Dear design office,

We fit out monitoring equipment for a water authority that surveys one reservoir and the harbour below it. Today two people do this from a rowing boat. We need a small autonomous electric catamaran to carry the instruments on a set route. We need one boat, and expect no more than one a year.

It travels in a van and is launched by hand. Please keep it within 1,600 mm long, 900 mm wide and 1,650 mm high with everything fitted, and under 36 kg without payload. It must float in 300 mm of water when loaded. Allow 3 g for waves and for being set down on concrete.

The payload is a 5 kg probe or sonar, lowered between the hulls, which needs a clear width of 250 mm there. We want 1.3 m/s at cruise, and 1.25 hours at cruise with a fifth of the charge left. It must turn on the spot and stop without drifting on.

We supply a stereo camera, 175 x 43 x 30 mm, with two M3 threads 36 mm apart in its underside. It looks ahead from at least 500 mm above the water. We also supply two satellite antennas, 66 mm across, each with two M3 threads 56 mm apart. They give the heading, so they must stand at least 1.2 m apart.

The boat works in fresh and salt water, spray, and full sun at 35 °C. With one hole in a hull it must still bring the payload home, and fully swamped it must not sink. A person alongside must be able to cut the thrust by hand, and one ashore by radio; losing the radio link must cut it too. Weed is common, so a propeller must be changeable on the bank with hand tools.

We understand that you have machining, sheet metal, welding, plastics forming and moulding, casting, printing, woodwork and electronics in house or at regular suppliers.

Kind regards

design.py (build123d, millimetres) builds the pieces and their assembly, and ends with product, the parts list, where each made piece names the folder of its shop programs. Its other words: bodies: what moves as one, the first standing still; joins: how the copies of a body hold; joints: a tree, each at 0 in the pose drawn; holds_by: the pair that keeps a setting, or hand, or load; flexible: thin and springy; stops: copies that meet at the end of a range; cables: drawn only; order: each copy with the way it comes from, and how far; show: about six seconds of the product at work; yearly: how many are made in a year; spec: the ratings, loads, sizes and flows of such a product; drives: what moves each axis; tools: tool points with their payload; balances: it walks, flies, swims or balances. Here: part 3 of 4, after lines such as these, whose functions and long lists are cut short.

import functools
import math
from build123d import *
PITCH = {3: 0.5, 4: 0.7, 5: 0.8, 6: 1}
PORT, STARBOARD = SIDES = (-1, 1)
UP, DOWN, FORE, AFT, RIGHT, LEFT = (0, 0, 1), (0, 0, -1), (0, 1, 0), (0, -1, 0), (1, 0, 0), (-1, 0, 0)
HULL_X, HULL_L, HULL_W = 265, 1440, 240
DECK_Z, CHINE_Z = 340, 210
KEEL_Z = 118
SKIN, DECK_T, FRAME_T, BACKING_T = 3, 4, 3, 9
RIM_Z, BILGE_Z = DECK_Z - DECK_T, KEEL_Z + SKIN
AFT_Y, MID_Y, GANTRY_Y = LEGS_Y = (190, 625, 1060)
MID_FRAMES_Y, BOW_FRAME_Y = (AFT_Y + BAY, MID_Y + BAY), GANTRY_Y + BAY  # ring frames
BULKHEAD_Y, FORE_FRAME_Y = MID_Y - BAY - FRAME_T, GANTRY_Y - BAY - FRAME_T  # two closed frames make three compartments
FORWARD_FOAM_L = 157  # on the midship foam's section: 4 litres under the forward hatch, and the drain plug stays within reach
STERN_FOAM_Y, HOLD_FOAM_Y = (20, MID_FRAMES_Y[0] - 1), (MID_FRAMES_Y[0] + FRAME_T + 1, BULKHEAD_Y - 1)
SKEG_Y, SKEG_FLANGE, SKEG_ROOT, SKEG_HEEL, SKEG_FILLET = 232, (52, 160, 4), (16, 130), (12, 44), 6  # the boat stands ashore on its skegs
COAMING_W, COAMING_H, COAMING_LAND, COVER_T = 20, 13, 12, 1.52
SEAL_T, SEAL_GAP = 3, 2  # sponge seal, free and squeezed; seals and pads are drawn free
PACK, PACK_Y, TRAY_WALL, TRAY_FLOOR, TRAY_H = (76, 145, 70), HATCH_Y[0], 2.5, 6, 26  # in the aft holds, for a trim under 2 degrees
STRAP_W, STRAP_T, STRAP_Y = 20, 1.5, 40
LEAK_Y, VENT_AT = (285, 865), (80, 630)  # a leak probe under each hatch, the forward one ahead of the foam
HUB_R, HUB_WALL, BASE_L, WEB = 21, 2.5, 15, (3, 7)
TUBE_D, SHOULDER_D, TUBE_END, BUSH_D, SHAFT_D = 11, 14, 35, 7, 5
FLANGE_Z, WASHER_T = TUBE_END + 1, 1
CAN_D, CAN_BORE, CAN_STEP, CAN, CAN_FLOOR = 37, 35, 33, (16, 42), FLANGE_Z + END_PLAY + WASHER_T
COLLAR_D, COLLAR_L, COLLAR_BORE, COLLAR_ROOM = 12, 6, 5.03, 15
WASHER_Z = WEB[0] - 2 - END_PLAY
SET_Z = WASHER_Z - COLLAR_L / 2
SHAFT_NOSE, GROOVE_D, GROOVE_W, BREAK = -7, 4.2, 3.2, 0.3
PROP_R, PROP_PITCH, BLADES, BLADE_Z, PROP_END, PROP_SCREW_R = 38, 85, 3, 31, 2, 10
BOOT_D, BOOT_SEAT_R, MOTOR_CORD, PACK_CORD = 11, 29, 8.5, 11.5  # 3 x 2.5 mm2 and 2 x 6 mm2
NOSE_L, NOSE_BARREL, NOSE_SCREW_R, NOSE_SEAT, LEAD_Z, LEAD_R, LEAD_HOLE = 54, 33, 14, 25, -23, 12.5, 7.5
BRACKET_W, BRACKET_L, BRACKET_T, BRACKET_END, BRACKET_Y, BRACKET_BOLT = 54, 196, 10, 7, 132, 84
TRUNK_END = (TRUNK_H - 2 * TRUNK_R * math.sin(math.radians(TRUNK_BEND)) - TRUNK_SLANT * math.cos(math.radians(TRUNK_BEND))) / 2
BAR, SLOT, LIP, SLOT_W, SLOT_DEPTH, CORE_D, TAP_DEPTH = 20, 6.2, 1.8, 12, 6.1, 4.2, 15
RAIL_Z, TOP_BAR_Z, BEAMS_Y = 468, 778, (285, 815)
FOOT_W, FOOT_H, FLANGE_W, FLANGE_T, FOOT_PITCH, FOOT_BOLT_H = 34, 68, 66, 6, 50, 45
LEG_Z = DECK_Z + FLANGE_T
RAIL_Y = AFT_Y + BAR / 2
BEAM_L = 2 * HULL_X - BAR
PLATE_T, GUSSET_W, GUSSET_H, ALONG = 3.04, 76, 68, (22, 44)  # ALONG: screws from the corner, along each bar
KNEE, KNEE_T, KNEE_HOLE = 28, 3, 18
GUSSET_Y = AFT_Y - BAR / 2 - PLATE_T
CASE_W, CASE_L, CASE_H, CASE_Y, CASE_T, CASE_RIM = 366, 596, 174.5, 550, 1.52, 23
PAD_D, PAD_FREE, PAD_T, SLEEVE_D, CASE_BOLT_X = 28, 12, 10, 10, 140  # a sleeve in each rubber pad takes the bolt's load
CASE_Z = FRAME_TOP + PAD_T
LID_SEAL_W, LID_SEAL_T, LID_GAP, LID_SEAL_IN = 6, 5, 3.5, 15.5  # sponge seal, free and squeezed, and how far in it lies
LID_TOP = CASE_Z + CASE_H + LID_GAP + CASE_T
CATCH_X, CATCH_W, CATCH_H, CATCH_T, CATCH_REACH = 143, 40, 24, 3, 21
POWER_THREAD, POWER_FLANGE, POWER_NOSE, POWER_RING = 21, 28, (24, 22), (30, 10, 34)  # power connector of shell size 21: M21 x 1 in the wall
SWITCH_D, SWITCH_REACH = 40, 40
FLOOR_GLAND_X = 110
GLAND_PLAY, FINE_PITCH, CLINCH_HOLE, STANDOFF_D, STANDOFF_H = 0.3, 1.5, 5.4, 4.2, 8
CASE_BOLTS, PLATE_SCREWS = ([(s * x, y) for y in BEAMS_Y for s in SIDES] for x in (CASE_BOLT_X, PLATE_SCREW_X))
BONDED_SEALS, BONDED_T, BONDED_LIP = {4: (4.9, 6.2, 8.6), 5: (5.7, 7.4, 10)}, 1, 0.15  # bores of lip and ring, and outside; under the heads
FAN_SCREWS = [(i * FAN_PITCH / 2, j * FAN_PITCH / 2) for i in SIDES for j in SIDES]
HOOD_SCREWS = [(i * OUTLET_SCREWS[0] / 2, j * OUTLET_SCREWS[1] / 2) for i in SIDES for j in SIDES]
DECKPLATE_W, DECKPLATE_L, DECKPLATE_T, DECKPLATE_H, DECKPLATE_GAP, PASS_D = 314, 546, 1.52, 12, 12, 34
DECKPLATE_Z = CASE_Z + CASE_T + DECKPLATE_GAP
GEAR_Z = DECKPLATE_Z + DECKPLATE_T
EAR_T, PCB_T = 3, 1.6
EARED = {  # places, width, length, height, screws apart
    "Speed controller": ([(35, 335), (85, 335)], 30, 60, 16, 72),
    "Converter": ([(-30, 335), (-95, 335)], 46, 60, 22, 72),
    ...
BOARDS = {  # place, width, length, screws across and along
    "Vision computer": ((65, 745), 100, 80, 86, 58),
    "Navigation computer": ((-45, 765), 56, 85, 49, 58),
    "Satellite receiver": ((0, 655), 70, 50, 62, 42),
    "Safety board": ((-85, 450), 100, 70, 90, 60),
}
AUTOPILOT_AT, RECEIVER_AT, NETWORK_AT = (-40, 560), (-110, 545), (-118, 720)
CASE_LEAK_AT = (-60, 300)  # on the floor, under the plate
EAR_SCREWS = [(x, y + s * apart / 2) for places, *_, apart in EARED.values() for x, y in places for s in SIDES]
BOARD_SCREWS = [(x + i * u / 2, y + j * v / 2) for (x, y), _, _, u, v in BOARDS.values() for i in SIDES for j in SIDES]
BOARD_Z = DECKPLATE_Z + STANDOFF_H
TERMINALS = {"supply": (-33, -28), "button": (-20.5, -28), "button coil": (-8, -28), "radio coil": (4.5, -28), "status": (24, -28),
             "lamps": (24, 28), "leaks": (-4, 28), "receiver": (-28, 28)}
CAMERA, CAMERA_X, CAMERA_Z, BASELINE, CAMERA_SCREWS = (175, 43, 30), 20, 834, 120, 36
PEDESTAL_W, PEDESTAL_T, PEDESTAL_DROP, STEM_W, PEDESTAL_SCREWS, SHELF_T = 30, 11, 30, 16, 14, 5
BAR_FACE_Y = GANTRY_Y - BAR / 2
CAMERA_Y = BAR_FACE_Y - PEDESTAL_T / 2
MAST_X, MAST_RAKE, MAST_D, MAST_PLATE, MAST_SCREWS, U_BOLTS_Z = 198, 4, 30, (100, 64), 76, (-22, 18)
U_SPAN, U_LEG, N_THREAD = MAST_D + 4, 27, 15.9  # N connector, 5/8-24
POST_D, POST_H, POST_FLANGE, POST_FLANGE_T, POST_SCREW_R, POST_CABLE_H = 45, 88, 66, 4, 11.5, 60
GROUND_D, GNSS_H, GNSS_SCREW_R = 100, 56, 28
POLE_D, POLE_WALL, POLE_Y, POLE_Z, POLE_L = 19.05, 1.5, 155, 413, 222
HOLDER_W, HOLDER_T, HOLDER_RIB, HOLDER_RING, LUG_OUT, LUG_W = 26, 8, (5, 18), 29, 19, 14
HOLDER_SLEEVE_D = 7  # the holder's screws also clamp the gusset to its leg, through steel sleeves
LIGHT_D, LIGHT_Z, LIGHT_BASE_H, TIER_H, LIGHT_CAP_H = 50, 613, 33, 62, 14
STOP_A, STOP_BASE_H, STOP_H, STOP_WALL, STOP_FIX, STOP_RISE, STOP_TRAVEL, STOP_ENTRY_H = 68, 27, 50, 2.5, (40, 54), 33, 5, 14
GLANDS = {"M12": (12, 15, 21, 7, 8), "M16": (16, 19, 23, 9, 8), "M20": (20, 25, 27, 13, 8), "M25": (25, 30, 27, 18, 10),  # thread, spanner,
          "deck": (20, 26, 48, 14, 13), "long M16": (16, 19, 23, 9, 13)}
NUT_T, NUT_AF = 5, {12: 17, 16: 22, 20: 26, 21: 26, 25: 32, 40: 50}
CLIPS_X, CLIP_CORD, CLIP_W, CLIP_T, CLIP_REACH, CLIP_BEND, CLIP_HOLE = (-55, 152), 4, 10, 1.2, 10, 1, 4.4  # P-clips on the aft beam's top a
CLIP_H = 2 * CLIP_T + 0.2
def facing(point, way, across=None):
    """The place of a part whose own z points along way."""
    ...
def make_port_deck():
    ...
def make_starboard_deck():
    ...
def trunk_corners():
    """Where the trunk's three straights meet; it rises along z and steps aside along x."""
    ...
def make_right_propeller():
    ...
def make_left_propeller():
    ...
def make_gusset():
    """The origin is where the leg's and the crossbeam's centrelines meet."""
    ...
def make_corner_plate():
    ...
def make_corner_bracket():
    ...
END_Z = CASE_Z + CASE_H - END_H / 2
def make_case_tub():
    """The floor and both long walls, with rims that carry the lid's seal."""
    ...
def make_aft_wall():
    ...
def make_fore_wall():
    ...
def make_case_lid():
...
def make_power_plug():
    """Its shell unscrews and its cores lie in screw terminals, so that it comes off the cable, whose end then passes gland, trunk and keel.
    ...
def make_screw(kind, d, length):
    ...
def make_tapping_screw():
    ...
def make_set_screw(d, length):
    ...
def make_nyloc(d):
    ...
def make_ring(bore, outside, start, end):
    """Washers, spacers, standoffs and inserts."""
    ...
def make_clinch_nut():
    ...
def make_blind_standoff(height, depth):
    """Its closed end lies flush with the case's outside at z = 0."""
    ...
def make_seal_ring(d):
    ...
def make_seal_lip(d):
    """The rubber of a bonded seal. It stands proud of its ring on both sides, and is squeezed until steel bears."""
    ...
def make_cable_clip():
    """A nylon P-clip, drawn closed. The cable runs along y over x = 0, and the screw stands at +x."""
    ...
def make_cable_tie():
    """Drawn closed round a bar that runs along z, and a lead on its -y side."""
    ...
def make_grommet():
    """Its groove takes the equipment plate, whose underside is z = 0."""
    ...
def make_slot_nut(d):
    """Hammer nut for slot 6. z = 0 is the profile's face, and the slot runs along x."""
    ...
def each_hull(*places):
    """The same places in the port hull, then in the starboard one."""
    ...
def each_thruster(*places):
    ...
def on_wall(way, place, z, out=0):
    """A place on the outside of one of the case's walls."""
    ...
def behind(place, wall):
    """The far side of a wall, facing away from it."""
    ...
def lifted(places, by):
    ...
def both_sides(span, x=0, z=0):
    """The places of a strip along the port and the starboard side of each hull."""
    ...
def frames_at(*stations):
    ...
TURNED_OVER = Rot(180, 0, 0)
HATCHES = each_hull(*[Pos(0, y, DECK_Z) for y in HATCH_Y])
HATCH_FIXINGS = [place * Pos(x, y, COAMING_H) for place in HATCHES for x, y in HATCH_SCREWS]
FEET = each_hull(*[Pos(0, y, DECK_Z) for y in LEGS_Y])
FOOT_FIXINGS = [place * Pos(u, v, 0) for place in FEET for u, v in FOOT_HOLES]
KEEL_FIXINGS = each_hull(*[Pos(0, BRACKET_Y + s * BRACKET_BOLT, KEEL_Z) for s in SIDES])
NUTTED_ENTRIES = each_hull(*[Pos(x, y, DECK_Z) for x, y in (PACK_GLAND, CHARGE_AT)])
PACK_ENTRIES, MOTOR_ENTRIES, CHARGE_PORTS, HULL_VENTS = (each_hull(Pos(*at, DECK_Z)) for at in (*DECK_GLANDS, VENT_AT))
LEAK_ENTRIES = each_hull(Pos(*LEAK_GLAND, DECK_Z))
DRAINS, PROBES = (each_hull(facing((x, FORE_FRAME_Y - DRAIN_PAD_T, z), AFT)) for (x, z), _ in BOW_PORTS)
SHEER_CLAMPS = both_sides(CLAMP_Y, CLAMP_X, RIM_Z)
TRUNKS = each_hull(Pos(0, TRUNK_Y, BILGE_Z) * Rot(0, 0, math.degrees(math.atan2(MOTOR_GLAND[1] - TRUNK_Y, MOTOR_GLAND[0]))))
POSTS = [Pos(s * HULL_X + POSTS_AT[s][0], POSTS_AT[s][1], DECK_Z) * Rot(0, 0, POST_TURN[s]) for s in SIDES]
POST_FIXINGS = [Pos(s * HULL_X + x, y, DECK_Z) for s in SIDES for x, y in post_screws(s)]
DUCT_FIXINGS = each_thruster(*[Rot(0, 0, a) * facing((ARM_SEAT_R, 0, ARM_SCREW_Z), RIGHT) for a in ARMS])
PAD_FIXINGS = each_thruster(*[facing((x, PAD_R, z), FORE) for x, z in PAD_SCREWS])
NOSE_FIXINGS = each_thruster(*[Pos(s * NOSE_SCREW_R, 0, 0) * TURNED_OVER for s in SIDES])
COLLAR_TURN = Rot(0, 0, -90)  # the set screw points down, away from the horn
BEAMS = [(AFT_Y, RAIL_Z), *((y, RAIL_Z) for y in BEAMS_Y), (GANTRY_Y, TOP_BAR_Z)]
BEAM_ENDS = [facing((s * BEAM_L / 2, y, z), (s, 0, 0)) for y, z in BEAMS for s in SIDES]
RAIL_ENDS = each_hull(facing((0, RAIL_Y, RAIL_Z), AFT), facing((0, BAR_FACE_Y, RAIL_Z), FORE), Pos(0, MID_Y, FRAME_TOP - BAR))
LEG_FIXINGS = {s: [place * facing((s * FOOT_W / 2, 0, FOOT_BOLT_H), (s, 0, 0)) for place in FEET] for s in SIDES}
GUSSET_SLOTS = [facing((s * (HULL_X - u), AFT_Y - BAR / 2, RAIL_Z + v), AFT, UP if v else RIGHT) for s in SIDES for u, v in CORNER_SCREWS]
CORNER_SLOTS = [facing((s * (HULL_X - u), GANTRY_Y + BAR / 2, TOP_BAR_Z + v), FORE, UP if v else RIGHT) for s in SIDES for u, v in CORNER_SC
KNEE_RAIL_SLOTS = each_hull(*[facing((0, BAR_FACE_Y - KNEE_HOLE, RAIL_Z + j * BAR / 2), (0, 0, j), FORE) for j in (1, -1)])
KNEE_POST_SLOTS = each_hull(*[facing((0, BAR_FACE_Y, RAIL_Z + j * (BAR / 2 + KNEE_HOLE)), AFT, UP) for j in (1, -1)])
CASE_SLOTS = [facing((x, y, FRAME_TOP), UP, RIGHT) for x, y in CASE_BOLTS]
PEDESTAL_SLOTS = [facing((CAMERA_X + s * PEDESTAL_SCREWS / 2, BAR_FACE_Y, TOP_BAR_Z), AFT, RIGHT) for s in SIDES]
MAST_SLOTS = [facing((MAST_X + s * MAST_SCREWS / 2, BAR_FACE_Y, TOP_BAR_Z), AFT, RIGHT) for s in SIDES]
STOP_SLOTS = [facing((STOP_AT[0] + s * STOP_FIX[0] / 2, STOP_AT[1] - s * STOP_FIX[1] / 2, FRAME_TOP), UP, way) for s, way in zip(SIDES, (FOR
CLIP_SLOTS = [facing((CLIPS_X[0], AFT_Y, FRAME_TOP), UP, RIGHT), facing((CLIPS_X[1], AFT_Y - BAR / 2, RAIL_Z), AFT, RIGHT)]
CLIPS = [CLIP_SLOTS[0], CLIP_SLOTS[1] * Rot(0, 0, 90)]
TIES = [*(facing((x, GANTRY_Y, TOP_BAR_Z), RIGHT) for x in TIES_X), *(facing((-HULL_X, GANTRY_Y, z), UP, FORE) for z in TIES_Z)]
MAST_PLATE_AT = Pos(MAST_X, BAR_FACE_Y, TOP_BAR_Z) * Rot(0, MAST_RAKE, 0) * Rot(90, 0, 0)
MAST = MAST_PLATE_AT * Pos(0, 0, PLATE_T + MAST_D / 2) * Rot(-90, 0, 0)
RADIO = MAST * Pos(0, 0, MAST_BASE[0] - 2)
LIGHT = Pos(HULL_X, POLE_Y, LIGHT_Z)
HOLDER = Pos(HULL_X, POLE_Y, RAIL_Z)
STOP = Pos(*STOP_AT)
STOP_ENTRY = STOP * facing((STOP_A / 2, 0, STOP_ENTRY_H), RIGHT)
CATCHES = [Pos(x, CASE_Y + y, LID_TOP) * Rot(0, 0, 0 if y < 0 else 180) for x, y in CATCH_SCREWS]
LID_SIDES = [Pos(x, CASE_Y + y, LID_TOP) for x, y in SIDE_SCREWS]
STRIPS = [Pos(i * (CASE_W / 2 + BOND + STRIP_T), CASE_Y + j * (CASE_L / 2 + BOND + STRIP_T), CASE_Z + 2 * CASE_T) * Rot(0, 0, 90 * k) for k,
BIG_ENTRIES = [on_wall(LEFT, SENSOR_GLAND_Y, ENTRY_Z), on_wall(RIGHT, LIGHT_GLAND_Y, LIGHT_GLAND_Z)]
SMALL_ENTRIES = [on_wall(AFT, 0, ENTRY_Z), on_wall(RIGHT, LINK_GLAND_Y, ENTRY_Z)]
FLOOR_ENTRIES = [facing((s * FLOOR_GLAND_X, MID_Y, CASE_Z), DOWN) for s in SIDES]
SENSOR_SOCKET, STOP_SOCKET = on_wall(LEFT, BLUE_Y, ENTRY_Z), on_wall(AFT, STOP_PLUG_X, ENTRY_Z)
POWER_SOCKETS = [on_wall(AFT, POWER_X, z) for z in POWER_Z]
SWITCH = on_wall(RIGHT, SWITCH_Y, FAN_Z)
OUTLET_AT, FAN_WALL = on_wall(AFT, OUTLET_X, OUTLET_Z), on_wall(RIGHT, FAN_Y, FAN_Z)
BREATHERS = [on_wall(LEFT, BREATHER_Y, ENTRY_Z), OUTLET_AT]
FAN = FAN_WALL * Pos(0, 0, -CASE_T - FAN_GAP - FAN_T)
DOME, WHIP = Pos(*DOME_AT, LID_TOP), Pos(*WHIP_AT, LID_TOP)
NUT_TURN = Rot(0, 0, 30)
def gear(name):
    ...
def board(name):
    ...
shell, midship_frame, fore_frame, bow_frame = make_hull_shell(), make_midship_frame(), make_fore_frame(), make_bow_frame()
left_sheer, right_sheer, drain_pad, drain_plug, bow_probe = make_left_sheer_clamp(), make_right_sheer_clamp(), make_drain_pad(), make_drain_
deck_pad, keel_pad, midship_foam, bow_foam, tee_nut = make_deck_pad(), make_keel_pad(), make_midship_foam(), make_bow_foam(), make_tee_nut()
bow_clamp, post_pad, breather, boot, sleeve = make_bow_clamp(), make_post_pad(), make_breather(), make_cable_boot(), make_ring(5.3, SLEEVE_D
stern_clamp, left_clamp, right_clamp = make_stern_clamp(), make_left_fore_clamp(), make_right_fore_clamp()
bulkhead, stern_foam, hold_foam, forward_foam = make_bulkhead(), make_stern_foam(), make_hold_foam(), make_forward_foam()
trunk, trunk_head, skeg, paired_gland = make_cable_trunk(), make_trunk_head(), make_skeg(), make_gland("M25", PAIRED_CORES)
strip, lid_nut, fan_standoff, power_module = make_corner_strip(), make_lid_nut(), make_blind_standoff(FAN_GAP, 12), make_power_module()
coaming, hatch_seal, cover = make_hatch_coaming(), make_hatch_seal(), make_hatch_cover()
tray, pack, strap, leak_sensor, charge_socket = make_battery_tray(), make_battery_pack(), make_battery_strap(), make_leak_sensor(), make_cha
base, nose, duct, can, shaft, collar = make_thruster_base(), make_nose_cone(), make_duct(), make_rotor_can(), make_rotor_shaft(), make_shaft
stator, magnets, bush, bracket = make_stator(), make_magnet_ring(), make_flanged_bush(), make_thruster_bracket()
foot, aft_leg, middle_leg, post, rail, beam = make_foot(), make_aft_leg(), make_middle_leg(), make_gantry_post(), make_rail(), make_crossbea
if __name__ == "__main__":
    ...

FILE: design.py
    gusset, corner_plate, knee = make_gusset(), make_corner_plate(), make_corner_bracket()
    grommet, catch, pad, power_socket, power_plug = make_grommet(), make_lid_catch(), make_case_pad(), make_socket(POWER_FLANGE, POWER_THREAD, POWER_NOSE), make_power_plug()
    controller, converter, contactor = make_finned("Speed controller"), make_finned("Converter"), make_contactor()
    antenna_post, ground_plane, satellite_antenna, u_bolt, tier = make_antenna_post(), make_ground_plane(), make_satellite_antenna(), make_u_bolt(), make_light_tier()
    gland, locknut = {size: make_gland(size) for size in GLANDS}, {d: make_locknut(d) for d in NUT_AF}
    insert3, insert4, washer5, washer6 = make_ring(3, 4, -6, 0), make_ring(4, 5, -8, 0), make_ring(5.3, 10, 0, 1), make_ring(6.4, 12, 0, 1.6)
    seal_ring, seal_lip = ({d: make(d) for d in BONDED_SEALS} for make in (make_seal_ring, make_seal_lip))
    plate_standoff, clip, tie, holder_sleeve = make_blind_standoff(DECKPLATE_GAP, 9), make_cable_clip(), make_cable_tie(), make_ring(5.3, HOLDER_SLEEVE_D, 0, HOLDER_T)
    standoff, clinch_nut, slot_nut4, slot_nut5 = make_ring(3, STANDOFF_D, 0, STANDOFF_H), make_clinch_nut(), make_slot_nut(4), make_slot_nut(5)
    nyloc4, nyloc5, tapping_screw, grub = make_nyloc(4), make_nyloc(5), make_tapping_screw(), make_set_screw(3, 4)
    button, cap, sunk = (functools.partial(make_screw, kind) for kind in ("ISO7380", "ISO4762", "ISO10642"))

    assembly = Compound(children=[
        *[p * shell for p in each_hull(Pos())],  # Hull shell
        Pos(-HULL_X, 0, RIM_Z) * make_port_deck(),  # Port deck-1
        Pos(HULL_X, 0, RIM_Z) * make_starboard_deck(),  # Starboard deck-1
        *[p * midship_frame for p in frames_at(*MID_FRAMES_Y)],  # Midship frame
        *[p * bulkhead for p in frames_at(BULKHEAD_Y)],  # Bulkhead
        *[p * fore_frame for p in frames_at(FORE_FRAME_Y)],  # Fore frame
        *[p * bow_frame for p in frames_at(BOW_FRAME_Y)],  # Bow frame
        *[p * drain_pad for p in frames_at(FORE_FRAME_Y - FRAME_T)],  # Drain pad
        *[p * drain_plug for p in DRAINS],  # Drain plug
        *[p * bow_probe for p in PROBES],  # Bow probe
        *[p * left_sheer for p in SHEER_CLAMPS[::2]],  # Left sheer clamp
        *[p * right_sheer for p in SHEER_CLAMPS[1::2]],  # Right sheer clamp
        *[p * stern_clamp for p in each_hull(Pos())],  # Stern clamp
        *[p * left_clamp for p in each_hull(Rot(0, 0, 90))],  # Left fore clamp
        *[p * right_clamp for p in each_hull(Rot(0, 0, 90))],  # Right fore clamp
        *[p * bow_clamp for p in each_hull(Pos())],  # Bow clamp
        *[p * post_pad for p in lifted(POSTS, -DECK_T - BACKING_T)],  # Post pad
        *[behind(p, DECK_T + BACKING_T) * tee_nut for p in POST_FIXINGS],  # Post tee nut
        *[p * deck_pad for p in lifted(FEET, -DECK_T - BACKING_T)],  # Deck pad
        *[p * keel_pad for p in each_hull(Pos(0, BRACKET_Y, BILGE_Z))],  # Keel pad
        *[behind(p, DECK_T + BACKING_T) * tee_nut for p in FOOT_FIXINGS],  # Deck tee nut
        *[p * tee_nut for p in lifted(KEEL_FIXINGS, SKIN + BACKING_T)],  # Keel tee nut
        *[p * stern_foam for p in both_sides(STERN_FOAM_Y)],  # Stern foam
        *[p * hold_foam for p in both_sides(HOLD_FOAM_Y)],  # Hold foam
        *[p * midship_foam for p in each_hull(facing((0, MID_FRAMES_Y[1], 0), AFT))],  # Midship foam
        *[p * forward_foam for p in each_hull(facing((0, MID_FRAMES_Y[1] + FRAME_T + FORWARD_FOAM_L, 0), AFT))],  # Forward foam
        *[p * bow_foam for p in each_hull(facing((0, BOW_FRAME_Y, 0), AFT))],  # Bow foam
        *[p * coaming for p in HATCHES],  # Hatch coaming
        *[p * insert4 for p in HATCH_FIXINGS],  # Hatch insert
        *[p * hatch_seal for p in lifted(HATCHES, COAMING_H - SEAL_GAP)],  # Hatch seal
        *[p * cover for p in lifted(HATCHES, COAMING_H)],  # Hatch cover
        *[p * button(4, 10) for p in lifted(HATCH_FIXINGS, COVER_T)],  # Hatch screw
        *[p * tray for p in each_hull(Pos(0, PACK_Y, BILGE_Z))],  # Battery tray
        *[p * pack for p in each_hull(Pos(0, PACK_Y, BILGE_Z + TRAY_FLOOR))],  # Battery pack
        *[p * strap for p in each_hull(*[Pos(0, PACK_Y + s * STRAP_Y, BILGE_Z) for s in SIDES])],  # Battery strap
        *[p * leak_sensor for p in each_hull(*[Pos(0, y, BILGE_Z) for y in LEAK_Y]) + [Pos(*CASE_LEAK_AT, CASE_Z + CASE_T)]],  # Leak sensor
        *[p * gland["deck"] for p in PACK_ENTRIES],  # Pack gland
        *[p * gland["deck"] for p in MOTOR_ENTRIES],  # Motor gland
        *[p * breather for p in HULL_VENTS],  # Hull vent
        *[behind(p, DECK_T) * locknut[12] for p in HULL_VENTS],  # Hull vent nut
        *[p * charge_socket for p in CHARGE_PORTS],  # Charge socket
        *[behind(p, DECK_T) * NUT_TURN * locknut[20] for p in NUTTED_ENTRIES],  # Deck gland nut
        *[p * gland["long M16"] for p in LEAK_ENTRIES],  # Leak gland
        *[behind(p, DECK_T) * locknut[16] for p in LEAK_ENTRIES],  # Leak gland nut
        *[p * trunk for p in TRUNKS],  # Cable trunk
        *[p * trunk_head for p in lifted(MOTOR_ENTRIES, -DECK_T)],  # Trunk head
        *[p * skeg for p in each_hull(Pos(0, SKEG_Y, KEEL_Z))],  # Skeg

        *[p * base for p in each_thruster(Pos())],  # Thruster base
        *[p * bush for p in each_thruster(Pos(0, 0, WEB[0]) * TURNED_OVER, Pos(0, 0, TUBE_END))],  # Thruster bush
        *[p * stator for p in each_thruster(Pos())],  # Stator
        *[p * magnets for p in each_thruster(Pos())],  # Magnet ring
        *[p * can for p in each_thruster(Pos())],  # Rotor can
        *[p * shaft for p in each_thruster(Pos())],  # Rotor shaft
        *[p * washer5 for p in each_thruster(Pos(0, 0, WASHER_Z), Pos(0, 0, CAN_FLOOR - WASHER_T))],  # Thrust washer
        *[p * collar for p in each_thruster(COLLAR_TURN * Pos(0, 0, WASHER_Z - COLLAR_L))],  # Shaft collar
        *[p * grub for p in each_thruster(COLLAR_TURN * facing((GROOVE_D / 2 + 4, 0, SET_Z), RIGHT))],  # Collar screw
        each_thruster(Pos())[0] * make_left_propeller(),  # Left propeller-1
        each_thruster(Pos())[1] * make_right_propeller(),  # Right propeller-1
        *[p * button(3, 6) for p in each_thruster(*[Pos(s * PROP_SCREW_R, 0, CAN[1] + PROP_END) for s in SIDES])],  # Propeller screw
        *[p * nose for p in each_thruster(Pos())],  # Nose cone
        *[p * boot for p in each_thruster(facing((0, BOOT_SEAT_R, LEAD_Z), FORE))],  # Cable boot
        *[p * insert3 for p in NOSE_FIXINGS],  # Nose insert
        *[p * cap(3, 30) for p in lifted(NOSE_FIXINGS, NOSE_SEAT)],  # Nose screw
        *[p * duct for p in each_thruster(Pos())],  # Duct
        *[p * tapping_screw for p in DUCT_FIXINGS],  # Duct screw
        *[p * insert3 for p in PAD_FIXINGS],  # Duct insert
        *[p * bracket for p in each_hull(Pos(0, BRACKET_Y, KEEL_Z))],  # Thruster bracket
        *[p * sunk(3, 16) for p in lifted(PAD_FIXINGS, BRACKET_T - 0.3)],  # Bracket screw
        *[behind(p, BRACKET_END) * sunk(6, 20) for p in KEEL_FIXINGS],  # Keel bolt

        *[p * foot for p in FEET],  # Foot
        *[p * washer6 for p in lifted(FOOT_FIXINGS, FLANGE_T)],  # Foot washer
        *[p * cap(6, 20) for p in lifted(FOOT_FIXINGS, FLANGE_T + 1.6)],  # Foot bolt
        *[p * washer5 for p in LEG_FIXINGS[STARBOARD] + LEG_FIXINGS[PORT]],  # Leg washer
        *[p * button(5, 45) for p in lifted(LEG_FIXINGS[STARBOARD], 1)],  # Leg bolt
        *[p * nyloc5 for p in lifted(LEG_FIXINGS[PORT], 1)],  # Leg nut
        *[p * aft_leg for p in each_hull(Pos(0, AFT_Y, LEG_Z))],  # Aft leg
        *[p * middle_leg for p in each_hull(Pos(0, MID_Y, LEG_Z))],  # Middle leg
        *[p * post for p in each_hull(Pos(0, GANTRY_Y, LEG_Z))],  # Gantry post
        *[p * rail for p in each_hull(facing((0, RAIL_Y, RAIL_Z), FORE))],  # Rail
        *[facing((-BEAM_L / 2, y, z), RIGHT) * beam for y, z in BEAMS],  # Crossbeam
        *[p * button(5, 12) for p in lifted(BEAM_ENDS, LIP)],  # Beam screw
        *[p * button(5, 12) for p in lifted(RAIL_ENDS, LIP)],  # Rail screw
        *[facing((s * HULL_X, GUSSET_Y + PLATE_T / 2, RAIL_Z), (0, s, 0), (-s, 0, 0)) * gusset for s in SIDES],  # Gusset
        *[p * slot_nut5 for p in GUSSET_SLOTS],  # Gusset nut
        *[p * button(5, 8) for p in lifted(GUSSET_SLOTS[:6], PLATE_T)],  # Gusset screw
        *[facing((s * HULL_X, GANTRY_Y + (BAR + PLATE_T) / 2, TOP_BAR_Z), (0, s, 0), (-s, 0, 0)) * corner_plate for s in SIDES],  # Corner plate
        *[p * slot_nut5 for p in CORNER_SLOTS],  # Corner nut
        *[p * button(5, 8) for p in lifted(CORNER_SLOTS, PLATE_T)],  # Corner screw
        *[p * knee for p in each_hull(*[facing((0, BAR_FACE_Y, RAIL_Z + j * BAR / 2), (0, 0, j), (-j, 0, 0)) for j in (1, -1)])],  # Corner bracket
        *[p * slot_nut5 for p in KNEE_RAIL_SLOTS],  # Rail nut
        *[p * slot_nut5 for p in KNEE_POST_SLOTS],  # Post nut
        *[p * button(5, 8) for p in lifted(KNEE_RAIL_SLOTS + KNEE_POST_SLOTS, KNEE_T)],  # Knee screw

        *[p * slot_nut5 for p in CASE_SLOTS],  # Case nut
        *[p * sleeve for p in CASE_SLOTS],  # Pad sleeve
        *[p * pad for p in lifted(CASE_SLOTS, (PAD_T - PAD_FREE) / 2)],  # Case pad
        Pos(0, CASE_Y, CASE_Z) * make_case_tub(),  # Case tub-1
        on_wall(AFT, 0, END_Z) * Rot(0, 180, 0) * make_aft_wall(),  # Aft wall-1
        on_wall(FORE, 0, END_Z) * Rot(0, 180, 0) * make_fore_wall(),  # Fore wall-1
        *[p * strip for p in STRIPS],  # Corner strip
        *[p * lid_nut for p in lifted(CATCHES + LID_SIDES, -CASE_T - LID_GAP)],  # Lid nut
        Pos(0, CASE_Y, CASE_Z + CASE_H + (LID_GAP - LID_SEAL_T) / 2) * make_lid_seal(),  # Lid seal-1

        Pos(0, CASE_Y, LID_TOP) * Rot(0, 180, 0) * make_case_lid(),  # Case lid-1
        *[p * catch for p in CATCHES],  # Lid catch
        *[p * button(5, 20) for p in lifted(CATCHES, CATCH_T)],  # Catch screw
        *[p * button(5, 16) for p in LID_SIDES],  # Lid screw
        *[p * seal_ring[5] for p in lifted(CASE_SLOTS, PAD_T + CASE_T)],  # Case seal ring
        *[p * seal_lip[5] for p in lifted(CASE_SLOTS, PAD_T + CASE_T)],  # Case seal lip
        *[p * button(5, 18) for p in lifted(CASE_SLOTS, PAD_T + CASE_T + BONDED_T)],  # Case bolt
        *[Pos(x, y, CASE_Z) * plate_standoff for x, y in PLATE_SCREWS],  # Plate standoff
        Pos(0, CASE_Y, GEAR_Z) * make_equipment_plate(),  # Equipment plate-1
        *[Pos(s * FLOOR_GLAND_X, MID_Y, DECKPLATE_Z) * grommet for s in SIDES],  # Grommet
        *[Pos(x, y, GEAR_Z) * button(4, 8) for x, y in PLATE_SCREWS],  # Plate screw
        *[Pos(x, y, DECKPLATE_Z) * TURNED_OVER * clinch_nut for x, y in EAR_SCREWS],  # Unit nut
        *[Pos(x, y, GEAR_Z + EAR_T) * button(4, 8) for x, y in EAR_SCREWS],  # Unit screw
        *[Pos(x, y, DECKPLATE_Z) * standoff for x, y in BOARD_SCREWS],  # Board standoff
        *[Pos(x, y, BOARD_Z + PCB_T) * button(3, 6) for x, y in BOARD_SCREWS],  # Board screw
        *[p * controller for p in gear("Speed controller")],  # Speed controller
        gear("Converter")[0] * converter,  # Converter 12 V-1
        gear("Converter")[1] * converter,  # Converter 5 V-1
        *[p * contactor for p in gear("Contactor")],  # Contactor
        gear("Fuse block")[0] * make_fuse_block(),  # Fuse block-1
        *[p * power_module for p in gear("Power module")],  # Power module
        gear("Diode module")[0] * make_finned("Diode module"),  # Diode module-1
        gear("Bus bar")[0] * make_bus_bar(),  # Bus bar-1
        board("Vision computer") * make_vision_computer(),  # Vision computer-1
        board("Navigation computer") * make_navigation_computer(),  # Navigation computer-1
        board("Satellite receiver") * make_satellite_receiver(),  # Satellite receiver-1
        board("Safety board") * make_safety_board(),  # Safety board-1
        Pos(*AUTOPILOT_AT, GEAR_Z) * make_cased(*AUTOPILOT),  # Autopilot-1
        Pos(*RECEIVER_AT, GEAR_Z) * make_cased(*RECEIVER),  # Control receiver-1
        Pos(*NETWORK_AT, GEAR_Z) * make_cased(*NETWORK),  # Network hub-1
        *[p * paired_gland for p in BIG_ENTRIES],  # Large gland
        *[behind(p, CASE_T) * locknut[25] for p in BIG_ENTRIES],  # Large gland nut
        *[p * gland["M20"] for p in FLOOR_ENTRIES],  # Floor gland
        *[behind(p, CASE_T) * locknut[20] for p in FLOOR_ENTRIES],  # Floor gland nut
        *[p * gland["M16"] for p in SMALL_ENTRIES],  # Small gland
        *[behind(p, CASE_T) * locknut[16] for p in SMALL_ENTRIES],  # Small gland nut
        SENSOR_SOCKET * make_socket(27),  # Sensor socket-1
        SENSOR_SOCKET * make_plug("sensor"),  # Sensor plug-1
        STOP_SOCKET * make_socket(21),  # Stop socket-1
        STOP_SOCKET * make_plug("stop"),  # Stop plug-1
        *[p * power_socket for p in POWER_SOCKETS],  # Thruster socket
        *[p * power_plug for p in POWER_SOCKETS],  # Thruster plug
        *[behind(p, CASE_T) * NUT_TURN * locknut[16] for p in (SENSOR_SOCKET, STOP_SOCKET)],  # Socket nut
        *[behind(p, CASE_T) * locknut[POWER_THREAD] for p in POWER_SOCKETS],  # Thruster socket nut
        *[p * breather for p in BREATHERS],  # Breather
        *[behind(p, CASE_T) * locknut[12] for p in BREATHERS],  # Breather nut
        SWITCH * make_main_switch(),  # Main switch-1
        SWITCH * make_main_switch_knob(),  # Main switch knob-1
        behind(SWITCH, CASE_T) * locknut[SWITCH_D],  # Main switch nut-1
        OUTLET_AT * make_outlet_hood(),  # Outlet hood-1
        *[OUTLET_AT * Pos(u, v, 0) * TURNED_OVER * insert3 for u, v in HOOD_SCREWS],  # Outlet insert
        *[behind(OUTLET_AT * Pos(u, v, 0), CASE_T) * button(3, 8) for u, v in HOOD_SCREWS],  # Outlet screw
        *[FAN_WALL * Pos(u, v, 0) * TURNED_OVER * fan_standoff for u, v in FAN_SCREWS],  # Fan standoff
        FAN * make_fan_frame(),  # Fan frame-1
        FAN * make_fan_rotor(),  # Fan rotor-1
        *[FAN * Pos(u, v, 0) * TURNED_OVER * cap(4, 35) for u, v in FAN_SCREWS],  # Fan screw
        DOME * make_dome_antenna(),  # Dome antenna-1
        behind(DOME, CASE_T) * locknut[16],  # Dome nut-1
        WHIP * make_whip_antenna(),  # Whip antenna-1
        behind(WHIP, CASE_T) * locknut[12],  # Whip nut-1

        Pos(CAMERA_X, BAR_FACE_Y, TOP_BAR_Z) * make_camera_pedestal(),  # Camera pedestal-1
        *[p * slot_nut5 for p in PEDESTAL_SLOTS],  # Pedestal nut
        *[p * button(5, 16) for p in lifted(PEDESTAL_SLOTS, PEDESTAL_T)],  # Pedestal screw
        Pos(CAMERA_X, CAMERA_Y, CAMERA_Z) * make_camera(),  # Stereo camera-1
        *[Pos(CAMERA_X + s * CAMERA_SCREWS / 2, CAMERA_Y, CAMERA_Z - SHELF_T) * TURNED_OVER * button(3, 10) for s in SIDES],  # Camera screw
        MAST_PLATE_AT * make_antenna_plate(),  # Antenna plate-1
        *[p * slot_nut5 for p in MAST_SLOTS],  # Antenna plate nut
        *[p * button(5, 8) for p in lifted(MAST_SLOTS, PLATE_T)],  # Antenna plate screw
        *[MAST_PLATE_AT * Pos(0, z, PLATE_T + MAST_D / 2) * u_bolt for z in U_BOLTS_Z],  # U bolt
        *[MAST_PLATE_AT * Pos(s * U_SPAN / 2, z, 0) * TURNED_OVER * nyloc4 for z in U_BOLTS_Z for s in SIDES],  # U bolt nut
        MAST * make_antenna_base(),  # Antenna base-1
        MAST * make_antenna_sleeve(),  # Antenna sleeve-1
        MAST * make_antenna_radome(),  # Antenna radome-1
        MAST * make_antenna_cap(),  # Antenna cap-1
        RADIO * make_network_radio(),  # Network radio-1
        *[p * antenna_post for p in POSTS],  # Antenna post
        *[p * washer6 for p in lifted(POST_FIXINGS, FLANGE_T)],  # Post washer
        *[p * cap(6, 20) for p in lifted(POST_FIXINGS, FLANGE_T + 1.6)],  # Post bolt
        *[p * ground_plane for p in lifted(POSTS, POST_H)],  # Ground plane
        *[p * satellite_antenna for p in lifted(POSTS, POST_H + CASE_T)],  # Satellite antenna
        *[p * Pos(s * GNSS_SCREW_R, 0, POST_H - POST_FLANGE_T) * TURNED_OVER * button(3, 10) for p in POSTS for s in SIDES],  # Satellite antenna screw
        HOLDER * make_pole_holder(),  # Pole holder-1
        *[p * holder_sleeve for p in lifted(GUSSET_SLOTS[6:], PLATE_T)],  # Holder sleeve
        *[p * button(5, 16) for p in lifted(GUSSET_SLOTS[6:], PLATE_T + HOLDER_T)],  # Holder screw
        HOLDER * facing((LUG_W / 2, -LUG_OUT, 0), RIGHT) * cap(4, 20),  # Pole clamp screw-1
        HOLDER * facing((-LUG_W / 2, -LUG_OUT, 0), LEFT) * nyloc4,  # Pole clamp nut-1
        Pos(HULL_X, POLE_Y, POLE_Z) * make_light_pole(),  # Light pole-1
        LIGHT * make_light_base(),  # Light base-1
        LIGHT * facing((POLE_D / 2 + 12, 0, LIGHT_SET_Z), RIGHT) * cap(4, 12),  # Light screw-1
        LIGHT * Pos(0, 0, LIGHT_BASE_H) * tier,  # Green lamp-1
        LIGHT * Pos(0, 0, LIGHT_BASE_H + TIER_H) * tier,  # Amber lamp-1
        LIGHT * Pos(0, 0, LIGHT_BASE_H + 2 * TIER_H) * tier,  # Red lamp-1
        LIGHT * Pos(0, 0, LIGHT_BASE_H + 3 * TIER_H) * make_light_cap(),  # Light cap-1
        STOP * make_stop_base(),  # Stop box-1
        STOP * make_stop_lid(),  # Stop box lid-1
        STOP * make_stop_head(),  # Stop button-1
        *[p * slot_nut4 for p in STOP_SLOTS],  # Stop box nut
        *[p * seal_ring[4] for p in lifted(STOP_SLOTS, STOP_WALL)],  # Stop box seal ring
        *[p * seal_lip[4] for p in lifted(STOP_SLOTS, STOP_WALL)],  # Stop box seal lip
        *[p * button(4, 8) for p in lifted(STOP_SLOTS, STOP_WALL + BONDED_T)],  # Stop box screw
        STOP_ENTRY * gland["M12"],  # Stop gland-1
        behind(STOP_ENTRY, STOP_WALL) * locknut[12],  # Stop gland nut-1
        *[p * slot_nut4 for p in CLIP_SLOTS],  # Clip nut
        *[p * Pos(-CLIP_REACH, 0, 0) * clip for p in CLIPS],  # Cable clip
        *[p * button(4, 8) for p in lifted(CLIP_SLOTS, CLIP_H)],  # Clip screw
        *[p * tie for p in TIES],  # Cable tie
    ])


# ---------------------------------------------------------------- the product


def made(folder, material, finish):
    return {"folder": folder, "material": material, "finish": finish}


def unit(name, material, finish, grams, *threads):
    return {"bought": name, "material": material, "finish": finish, "grams": grams, **({"threads": list(threads)} if threads else {})}


def thread(male, d, pitch, start, end, at=(0, 0)):
    return {"male": male, "d": d, "pitch": pitch, "from": [*at, start], "to": [*at, end]}


def a4(name):
    return {"bought": name, "material": "stainless steel 316", "finish": "stainless steel"}


def gland_unit(size, seal, finish, grams):
    d, *_, reach = GLANDS[size]
    return unit(f"cable gland M{d} x 1.5 with sealing washer, {seal}, nylon, IP68", "pa6", finish, grams, thread(True, d, FINE_PITCH, 0, -reach))


def vent_unit(finish):
    return unit("pressure balance vent M12 x 1.5 with O-ring, IP68", "pa6", finish, 4, thread(True, 12, 1.5, 0, -VENT_REACH))


def locknut_unit(d, pitch=FINE_PITCH):
    return unit(f"locknut M{d} x {pitch}, nylon", "pa6", "dark grey plastic", 2, thread(False, d, pitch, 0, NUT_T))


def seal_units(name, d, grams):
    bore, _, outside = BONDED_SEALS[d]
    sold = f"bonded seal M{d}, {bore} x {outside} x {BONDED_T}, self-centring, stainless with EPDM"
    return {f"{name} seal ring": unit(sold, "stainless steel 316", "stainless steel", grams), f"{name} seal lip": unit(sold, "rubber EPDM", "black rubber", 0.02)}


def standoff_unit(height, depth, grams):
    return unit(f"self-clinching standoff M4, blind, {height} high, stainless", "stainless steel 304", "stainless steel", grams,
                thread(False, 4, PITCH[4], CASE_T + height, CASE_T + height - depth))


def slot_nut_unit(d):
    return unit(f"hammer nut for profile 20, slot 6, M{d}, stainless", "stainless steel 304", "stainless steel", 1, thread(False, d, PITCH[d], 1.3 - LIP, -LIP - 3.1))


def socket_unit(name, finish, grams):
    return unit(name, "pa6", finish, grams, thread(True, 16, 1.5, 0, -SOCKET_IN), thread(True, 12, 1, 5, SOCKET_NOSE))


def plug_unit(name, finish, grams):
    """Its coupling ring screws onto the socket's nose."""
    return unit(name, "pa6", finish, grams, thread(False, 12, 1, 6, SOCKET_NOSE))


def n(name, first, last=None):
    """Copies by their numbers; n(name, 4) is the first four."""
    first, last = (1, first) if last is None else (first, last)
    return [f"{name}-{k}" for k in range(first, last + 1)]


def of(side, name, each=1):
    """The copies that belong to one hull."""
    return n(name, 1, each) if side == PORT else n(name, each + 1, 2 * each)


def put(copies, way=UP, travel=30, **more):
    return {"put": [copies] if isinstance(copies, str) else copies, "from": list(way), "travel": travel, **more}


def lowered(copies, inward):
    """Let down into the open case, then pushed against its wall."""
    return {"put": copies, "path": [list(inward), [0, 0, CASE_H]]}


def group(name, first, *steps):
    return {"group": name, "steps": [{"put": [first]}, *steps]}


def pairs(these, those, how):
    """Each of these joined to one of those, which share them evenly."""
    those = [those] if isinstance(those, str) else those
    return [[copy, those[k * len(those) // len(these)], how] for k, copy in enumerate(these)]


def way_of(place, sign=1):
    return [round(sign * v, 4) + 0.0 for v in place.z_axis.direction]


def through_wall(part, nut, place, travel=30, reach=CASE_RIM + 2):
    """A gland or socket goes in from outside, and its nut follows from inside."""
    return [put(part, way_of(place), travel), put(nut, way_of(place, -1), reach)]


NAMES = {PORT: "port", STARBOARD: "starboard"}
DECKS = {PORT: "Port deck-1", STARBOARD: "Starboard deck-1"}
END_WALLS = ["Aft wall-1", "Fore wall-1"]
PROPELLERS = {PORT: "Left propeller-1", STARBOARD: "Right propeller-1"}


def hull_frames(s):
    return of(s, "Midship frame", 2) + of(s, "Bulkhead") + of(s, "Fore frame") + of(s, "Bow frame")


def hull_joins(s):
    hull, deck, frames = of(s, "Hull shell")[0], DECKS[s], hull_frames(s)
    sheer, fore = of(s, "Left sheer clamp") + of(s, "Right sheer clamp"), of(s, "Left fore clamp") + of(s, "Right fore clamp")
    stern, bow = of(s, "Stern clamp") + of(s, "Bow clamp")
    clamps, foam = [stern, *sheer, *fore, bow], of(s, "Stern foam", 2) + of(s, "Hold foam", 2) + of(s, "Midship foam") + of(s, "Forward foam")
    return [
        *pairs([deck, *frames, *clamps, *foam, *of(s, "Keel pad"), *of(s, "Battery tray"), *of(s, "Leak sensor", 2), *of(s, "Skeg")], hull, "glue"),
        *pairs([*frames, *clamps, *of(s, "Deck pad", 3), *of(s, "Post pad"), *of(s, "Hatch coaming", 2), *of(s, "Trunk head")], deck, "glue"),
        *(join for clamp in sheer for join in pairs([*frames[:3], stern], clamp, "glue")), *pairs(sheer, fore, "glue"),
        *(join for clamp in fore for join in pairs([*frames[3:], bow], clamp, "glue")),
        *pairs(of(s, "Keel pad"), frames[0], "glue"), *pairs(of(s, "Midship foam") + of(s, "Forward foam"), frames[1], "glue"), *pairs(of(s, "Drain pad"), of(s, "Fore frame"), "glue"),
        *pairs(of(s, "Keel pad") + of(s, "Trunk head"), of(s, "Cable trunk"), "glue"), *pairs(of(s, "Trunk head"), stern, "glue"),
        *pairs(of(s, "Bow foam"), frames[-1], "glue"), *pairs(of(s, "Hatch seal", 2), of(s, "Hatch coaming", 2), "glue"),
        *pairs(of(s, "Deck tee nut", 12), of(s, "Deck pad", 3), "glue"), *pairs(of(s, "Keel tee nut", 2), of(s, "Keel pad"), "glue"),
        *pairs(of(s, "Post tee nut", 3), of(s, "Post pad"), "glue"),
        *pairs(of(s, "Battery strap", 2), of(s, "Battery tray"), "tie"), *pairs(of(s, "Battery strap", 2), of(s, "Battery pack"), "tie"),  # closed by hook and loop
        *pairs(of(s, "Thruster bush", 2), of(s, "Thruster base"), "press"),  # can and collar also keep their flanges in place
        *pairs(of(s, "Rotor shaft"), of(s, "Rotor can"), "press"),
        *pairs(of(s, "Stator"), of(s, "Thruster base"), "glue"), *pairs(of(s, "Magnet ring"), of(s, "Rotor can"), "glue"), *pairs(of(s, "Cable boot"), of(s, "Thruster base"), "glue"),
        # Knurled inserts are melted in, not pressed cold
        *pairs(of(s, "Hatch insert", 20), of(s, "Hatch coaming", 2), "press"), *pairs(of(s, "Nose insert", 2), of(s, "Thruster base"), "press"),
        *pairs(of(s, "Duct insert", 4), of(s, "Duct"), "press"),
    ]


def hull_steps(s):
    """Frames and clamps are slotted together on the bench, and all that fits is bonded while the hull is open. The deck is then laid on flat lands."""
    side, screws, frames = NAMES[s], of(s, "Duct screw", 4), [frame for frame in hull_frames(s) if frame not in of(s, "Fore frame")]
    wings = [{"put": [of(s, f"{name} foam", 2)[k] for name in ("Stern", "Hold")], "path": [[-7 * hand, 0, 0], [0, 0, 240]]} for k, hand in enumerate(SIDES)]
    return [
        group(f"{side} rotor", of(s, "Rotor can")[0], put(of(s, "Rotor shaft"), FORE, 50), put(of(s, "Magnet ring"), FORE, 50), put(of(s, "Thrust washer", 2)[1], FORE, 50),
              put(PROPELLERS[s], AFT), put(of(s, "Propeller screw", 2), AFT, 10)),
        group(f"{side} duct", of(s, "Duct")[0], put(of(s, "Duct insert", 4), UP, 10)),
        group(f"{side} thruster", of(s, "Thruster base")[0], put(of(s, "Nose insert", 2), FORE, 10), put(of(s, "Thruster bush", 2)[0], FORE, 45),
              put(of(s, "Thruster bush", 2)[1], AFT, 10), put(of(s, "Stator"), AFT), put(of(s, "Cable boot")), put(f"@{side} rotor", AFT, 50), put(of(s, "Thrust washer", 2)[0], FORE, 40),
              put(of(s, "Shaft collar"), FORE, 40), put(of(s, "Collar screw"), way_of(each_thruster(COLLAR_TURN * facing((0, 0, 0), RIGHT))[0]), 6),
              put(of(s, "Nose cone"), FORE, 40), put(of(s, "Nose screw", 2), FORE, 55), put(f"@{side} duct", AFT, 45),
              *(put(screw, way_of(place), 14) for screw, place in zip(screws, DUCT_FIXINGS)), put(of(s, "Thruster bracket")), put(of(s, "Bracket screw", 4))),
        group(f"{side} deck", DECKS[s], put(of(s, "Deck pad", 3) + of(s, "Post pad"), DOWN), put(of(s, "Deck tee nut", 12) + of(s, "Post tee nut", 3), DOWN),
              put(of(s, "Hatch coaming", 2)), put(of(s, "Hatch insert", 20)), put([of(s, name)[0] for name in ("Pack gland", "Leak gland", "Charge socket", "Hull vent")], UP, 20),
              put(of(s, "Deck gland nut", 2) + of(s, "Leak gland nut") + of(s, "Hull vent nut"), DOWN)),
        group(f"{side} fore frame", of(s, "Fore frame")[0], put(of(s, "Drain pad"), AFT), put(of(s, "Drain plug") + of(s, "Bow probe"), AFT)),
        group(f"{side} skeleton", of(s, "Stern clamp")[0], put(of(s, "Left sheer clamp") + of(s, "Right sheer clamp"), FORE), put(of(s, "Left fore clamp") + of(s, "Right fore clamp"), FORE),
              put(frames, DOWN), put(f"@{side} fore frame", DOWN), put(of(s, "Midship foam") + of(s, "Forward foam"), DOWN, 160), put(of(s, "Bow foam"), DOWN, 200)),
        group(f"{side} keel pad", of(s, "Keel pad")[0], put(of(s, "Keel tee nut", 2))),
        group(f"{side} battery", of(s, "Battery tray")[0], put(of(s, "Battery pack")), {"put": of(s, "Battery strap", 2), "in_place": "wound"}),
        group(f"{side} hull", of(s, "Hull shell")[0], put(of(s, "Skeg"), DOWN), put(f"@{side} keel pad", UP, 240), put(of(s, "Cable trunk"), UP, 240),
              put(f"@{side} skeleton", UP, 240), put(of(s, "Trunk head"), UP, 30), *wings, put(of(s, "Bow clamp")), put(of(s, "Leak sensor", 2), UP, 240),
              put(f"@{side} deck"), put(of(s, "Motor gland"), UP, 20), put(f"@{side} battery", UP, 260),
              put(f"@{side} thruster", DOWN), put(of(s, "Keel bolt", 2), DOWN), put(of(s, "Hatch seal", 2)), put(of(s, "Hatch cover", 2)), put(of(s, "Hatch screw", 20)),
              put(of(s, "Foot", 3) + of(s, "Antenna post")), put(of(s, "Foot washer", 12)), put(of(s, "Foot bolt", 12)),
              put(of(s, "Post washer", 3), UP, 100), put(of(s, "Post bolt", 3), UP, 120),
              put(of(s, "Ground plane")), put(of(s, "Satellite antenna")), put(of(s, "Satellite antenna screw", 2), DOWN, 14)),
    ]


def side_steps(s):
    """One side of the frame: nuts and screw heads are slid along the slots."""
    side, knee_screws = NAMES[s], n("Knee screw", 8)
    (aft, fore, under), (upper, lower), first = of(s, "Rail screw", 3), of(s, "Post nut", 2), 0 if s == PORT else 2
    return [
        group(f"{side} post", of(s, "Gantry post")[0], put(of(s, "Corner nut", 4)[2:], UP, 70)),
        group(f"{side} aft leg", of(s, "Aft leg")[0], put(of(s, "Gusset nut", 4)[2:], UP, 70)),
        group(f"{side} middle leg", of(s, "Middle leg")[0], put(under)),
        group(f"{side} side", of(s, "Rail")[0], put(of(s, "Rail nut", 2), FORE), *([put("Stop box nut-1", AFT, 60)] if s == PORT else []),
              put(f"@{side} middle leg", AFT, 450), put(aft, AFT), put(fore, FORE), put(f"@{side} post", UP, 140), put(upper, UP, 310), put(lower, DOWN, 110),
              put(of(s, "Corner bracket", 2)[0], UP), put(of(s, "Corner bracket", 2)[1], DOWN), put(knee_screws[first], UP, 12), put(knee_screws[first + 1], DOWN, 12),
              put(knee_screws[first + 4:first + 6], AFT, 40)),
    ]


def beam_group(name, k, *nuts):
    return group(name, f"Crossbeam-{k}", *nuts, put(f"Beam screw-{2 * k - 1}", LEFT), put(f"Beam screw-{2 * k}", RIGHT))


FRAME_STEPS = [
    *side_steps(PORT), *side_steps(STARBOARD),
    beam_group("aft beam", 1, put("Clip nut-1", LEFT, 210), put("Clip nut-2", RIGHT, 110), put(n("Gusset nut", 2) + ["Stop box nut-2"], LEFT, 60), put(n("Gusset nut", 5, 6), RIGHT, 60)),
    *(beam_group(f"case beam {k}", k + 1, put(f"Case nut-{2 * k - 1}", LEFT, 130), put(f"Case nut-{2 * k}", RIGHT, 130)) for k in (1, 2)),
    beam_group("top bar", 4, put(n("Corner nut", 2), LEFT, 60), put(n("Corner nut", 5, 6) + n("Pedestal nut", 2) + n("Antenna plate nut", 2), RIGHT, 260)),
    group("pole holder", "Pole holder-1", put(n("Holder sleeve", 2), FORE, 12)),
    group("frame", "@port side", put("@case beam 2", AFT, 650), put("@case beam 1", AFT, 120), put("@starboard side", FORE, 650), put("@top bar"),
          put(n("Corner plate", 2), FORE), put(n("Corner screw", 8), FORE), put("@port aft leg", DOWN), put("@starboard aft leg", DOWN), put("@aft beam"),
          put(n("Gusset", 2), AFT), put(n("Gusset screw", 6), AFT), put("@pole holder", AFT), put(n("Holder screw", 2), AFT, 45)),
]
CASE_STEPS = [
    group("equipment", "Equipment plate-1", put(n("Grommet", 2)), put(n("Unit nut", len(EAR_SCREWS)), DOWN), put(n("Board standoff", len(BOARD_SCREWS)), DOWN),
          put([*n("Speed controller", 2), "Converter 12 V-1", "Converter 5 V-1", *n("Contactor", 2), *n("Power module", 2), "Diode module-1", "Fuse block-1", "Bus bar-1"]),
          put(n("Unit screw", len(EAR_SCREWS))),
          put([f"{name}-1" for name in BOARDS]), put(n("Board screw", len(BOARD_SCREWS))), put(["Autopilot-1", "Control receiver-1", "Network hub-1"])),
    group("outlet", "Outlet hood-1", put(n("Outlet insert", 4), FORE, 12)),
    group("tub", "Case tub-1", put(n("Fan standoff", 4), RIGHT), put(n("Plate standoff", 4), DOWN), put("Aft wall-1", AFT), put("Fore wall-1", FORE), put(n("Lid nut", 8)),
          put(n("Corner strip", 2), AFT), put(n("Corner strip", 3, 4), FORE), put(n("Floor gland", 2), DOWN), put(n("Floor gland nut", 2)), put("Leak sensor-5", UP, 190)),
    group("lid", "Case lid-1", put("Lid seal-1", DOWN, 40), put(["Dome antenna-1", "Whip antenna-1"]), put(["Dome nut-1", "Whip nut-1"], DOWN)),
    put(n("Pad sleeve", 4)), put(n("Case pad", 4)), put("@tub"), put(n("Case seal ring", 4) + n("Case seal lip", 4), UP, 190), put(n("Case bolt", 4), UP, 200),
    put("@equipment", UP, 190), put(n("Plate screw", 4), UP, 190),
    *(step for k, place in enumerate(BIG_ENTRIES, 1) for step in through_wall(f"Large gland-{k}", f"Large gland nut-{k}", place)),
    *(step for k, place in enumerate(SMALL_ENTRIES, 1) for step in through_wall(f"Small gland-{k}", f"Small gland nut-{k}", place)),
    *through_wall("Sensor socket-1", "Socket nut-1", SENSOR_SOCKET), *through_wall("Stop socket-1", "Socket nut-2", STOP_SOCKET),
    *through_wall("Thruster socket-1", "Thruster socket nut-1", POWER_SOCKETS[0]),
    put("Thruster socket-2", AFT), {"put": ["Thruster socket nut-2"], "path": [[0, CASE_RIM + 2, 0], [-CASE_RIM, 0, 0], [0, 0, CASE_H]]},
    *(step for k, place in enumerate(BREATHERS, 1) for step in through_wall(f"Breather-{k}", f"Breather nut-{k}", place)),
    put(["Main switch-1", "Main switch knob-1"], RIGHT, 45), lowered(["Main switch nut-1"], (-45, 0, 0)),
    put("@outlet", AFT), lowered(n("Outlet screw", 4), (0, 30, 0)), lowered(["Fan frame-1", "Fan rotor-1"], (-16, 0, 0)), put(n("Fan screw", 4), LEFT, 40),
    put("@lid", UP, 40), put(n("Lid catch", 4)), put(n("Catch screw", 4) + n("Lid screw", 4)),
    put("Sensor plug-1", LEFT), put(["Stop plug-1", *n("Thruster plug", 2)], AFT),
]
FITTING_STEPS = [
    group("camera", "Camera pedestal-1", put("Stereo camera-1"), put(n("Camera screw", 2), DOWN, 12)),
    put("@camera", AFT), put(n("Pedestal screw", 2), AFT),
    group("mast", "Antenna plate-1", put([f"Antenna {part}-1" for part in ("base", "sleeve", "radome", "cap")], AFT), put(n("U bolt", 2), AFT, 45), put(n("U bolt nut", 4), FORE), put("Network radio-1", way_of(MAST, -1))),
    put("@mast", AFT), put(n("Antenna plate screw", 2), AFT),
    put("Light pole-1", UP, 120), put("Pole clamp screw-1", RIGHT), put("Pole clamp nut-1", LEFT, 10),
    put([f"{name}-1" for name in ("Light base", "Green lamp", "Amber lamp", "Red lamp", "Light cap")]), put("Light screw-1", RIGHT, 12),
    put("Stop box-1"), put(n("Stop box seal ring", 2) + n("Stop box seal lip", 2), UP, 40), put(n("Stop box screw", 2), UP, 40),
    *through_wall("Stop gland-1", "Stop gland nut-1", STOP_ENTRY, 12, 14), put(["Stop box lid-1", "Stop button-1"]),
    *(put(f"{name}-{k}", way_of(place), 12) for k, place in enumerate(CLIP_SLOTS, 1) for name in ("Cable clip", "Clip screw")),
    {"put": n("Cable tie", len(TIES)), "in_place": "tied"},
]


def cable(d, finish, *stops):
    """A cable through points; a stop that is a (point, direction) pair fixes its direction there."""
    points = [Vector(stop if len(stop) == 3 else stop[0]) for stop in stops]
    through = []
    for k, stop in enumerate(stops):
        legs = [(b - a).normalized() for a, b in zip(points[max(k - 1, 0):k + 1], points[max(k - 1, 0) + 1:k + 2])]
        way = (sum(legs, Vector()) if len(stop) == 3 else Vector(stop[1])).normalized()
        through.append(["boat", [round(v, 1) for v in points[k]], [round(v, 3) for v in way]])
    return {"d": d, "finish": finish, "through": through}


def along(place, *heights, aside=0):
    """Stops on a part's own axis, run from the first height toward the last."""
    way = way_of(place, -1 if heights[-1] < heights[0] or len(heights) == 1 and heights[0] < 0 else 1)
    return [(tuple((place * Pos(aside, 0, z)).position), way) for z in heights]


def back(stops):
    return [stop if len(stop) == 3 else (stop[0], [-v for v in stop[1]]) for stop in reversed(stops)]


def jumper(d, finish, start, end, rise=24):
    """A lead that rises from one terminal and comes down on another."""
    return cable(d, finish, (start, UP), ((start[0] + end[0]) / 2, (start[1] + end[1]) / 2, max(start[2], end[2]) + rise), (end, DOWN))


def top(name, k=0, x=0, y=0, extra=0):
    places, _, _, h, _ = EARED[name]
    return places[k][0] + x, places[k][1] + y, GEAR_Z + h + extra


def on_board(name, x, y, h):
    return BOARDS[name][0][0] + x, BOARDS[name][0][1] + y, BOARD_Z + PCB_T + h


def terminal(name):
    x, y = TERMINALS[name]
    return on_board("Safety board", x, y + math.copysign(7, y), 4)


def on_case(at, size, y=0):
    return at[0], at[1] + y, GEAR_Z + size[2] - 2


def stud(k, pole, side):
    return top("Contactor", k, side * STUD_X, (2 * pole - 1) * STUD_X, STUD_H)


def switch_stud(pole, side):
    return tuple((SWITCH * Pos(side * STUD_X, (2 * pole - 1) * STUD_X, -SWITCH_REACH)).position)


def fuse(way, side):
    return top("Fuse block", 0, side * 18, FUSE_WAYS[way])


def minus(way):
    return top("Bus bar", 0, 0, BUS_STUDS[way], STUD_H)


def in_hull(s, *stops):
    return [(s * HULL_X + stop[0], *stop[1:]) if len(stop) == 3 else ((s * HULL_X + stop[0][0], *stop[0][1:]), stop[1]) for stop in stops]


def up_through(gland, size="deck"):
    _, _, h, _, reach = GLANDS[size]
    return [((*gland, DECK_Z - reach), UP), ((*gland, DECK_Z + h), UP)]


def placed(place, *stops):
    """Stops given in a part's own coordinates."""
    return [(tuple((place * Pos(point)).position), tuple((place * Pos(way)).position - place.position)) for point, way in stops]


def up_trunk(place):
    """Stops at both ends of the trunk's two bends."""
    _, low, high, _ = (Vector(p) for p in trunk_corners())
    slant, rise = (high - low).normalized(), Vector(UP)
    lead = low.Z - TRUNK_END
    return placed(place, (low - rise * lead, rise), (low + slant * lead, slant), (high - slant * lead, slant), (high + rise * lead, rise))


def up_post(place):
    """A satellite antenna's lead climbs its post outside, and enters under the flange."""
    wall, bend = -POST_D / 2, 15
    return placed(place, ((0, wall - 2 * bend, 4), FORE), ((0, wall - bend, 4 + bend), UP), ((0, wall - bend, POST_CABLE_H - bend), UP), ((0, wall, POST_CABLE_H), FORE),
                  ((0, -bend, POST_CABLE_H), FORE), ((0, 0, POST_H + CASE_T - 14), UP))


def through_clip(place):
    return placed(place, *(((-CLIP_REACH, j * CLIP_W / 2, CLIP_T + CLIP_CORD / 2), FORE) for j in (-1, 1)))


def leak_terminal(k, x):
    return x, LEAK_Y[k] - 17, BILGE_Z + PCB_T + 8
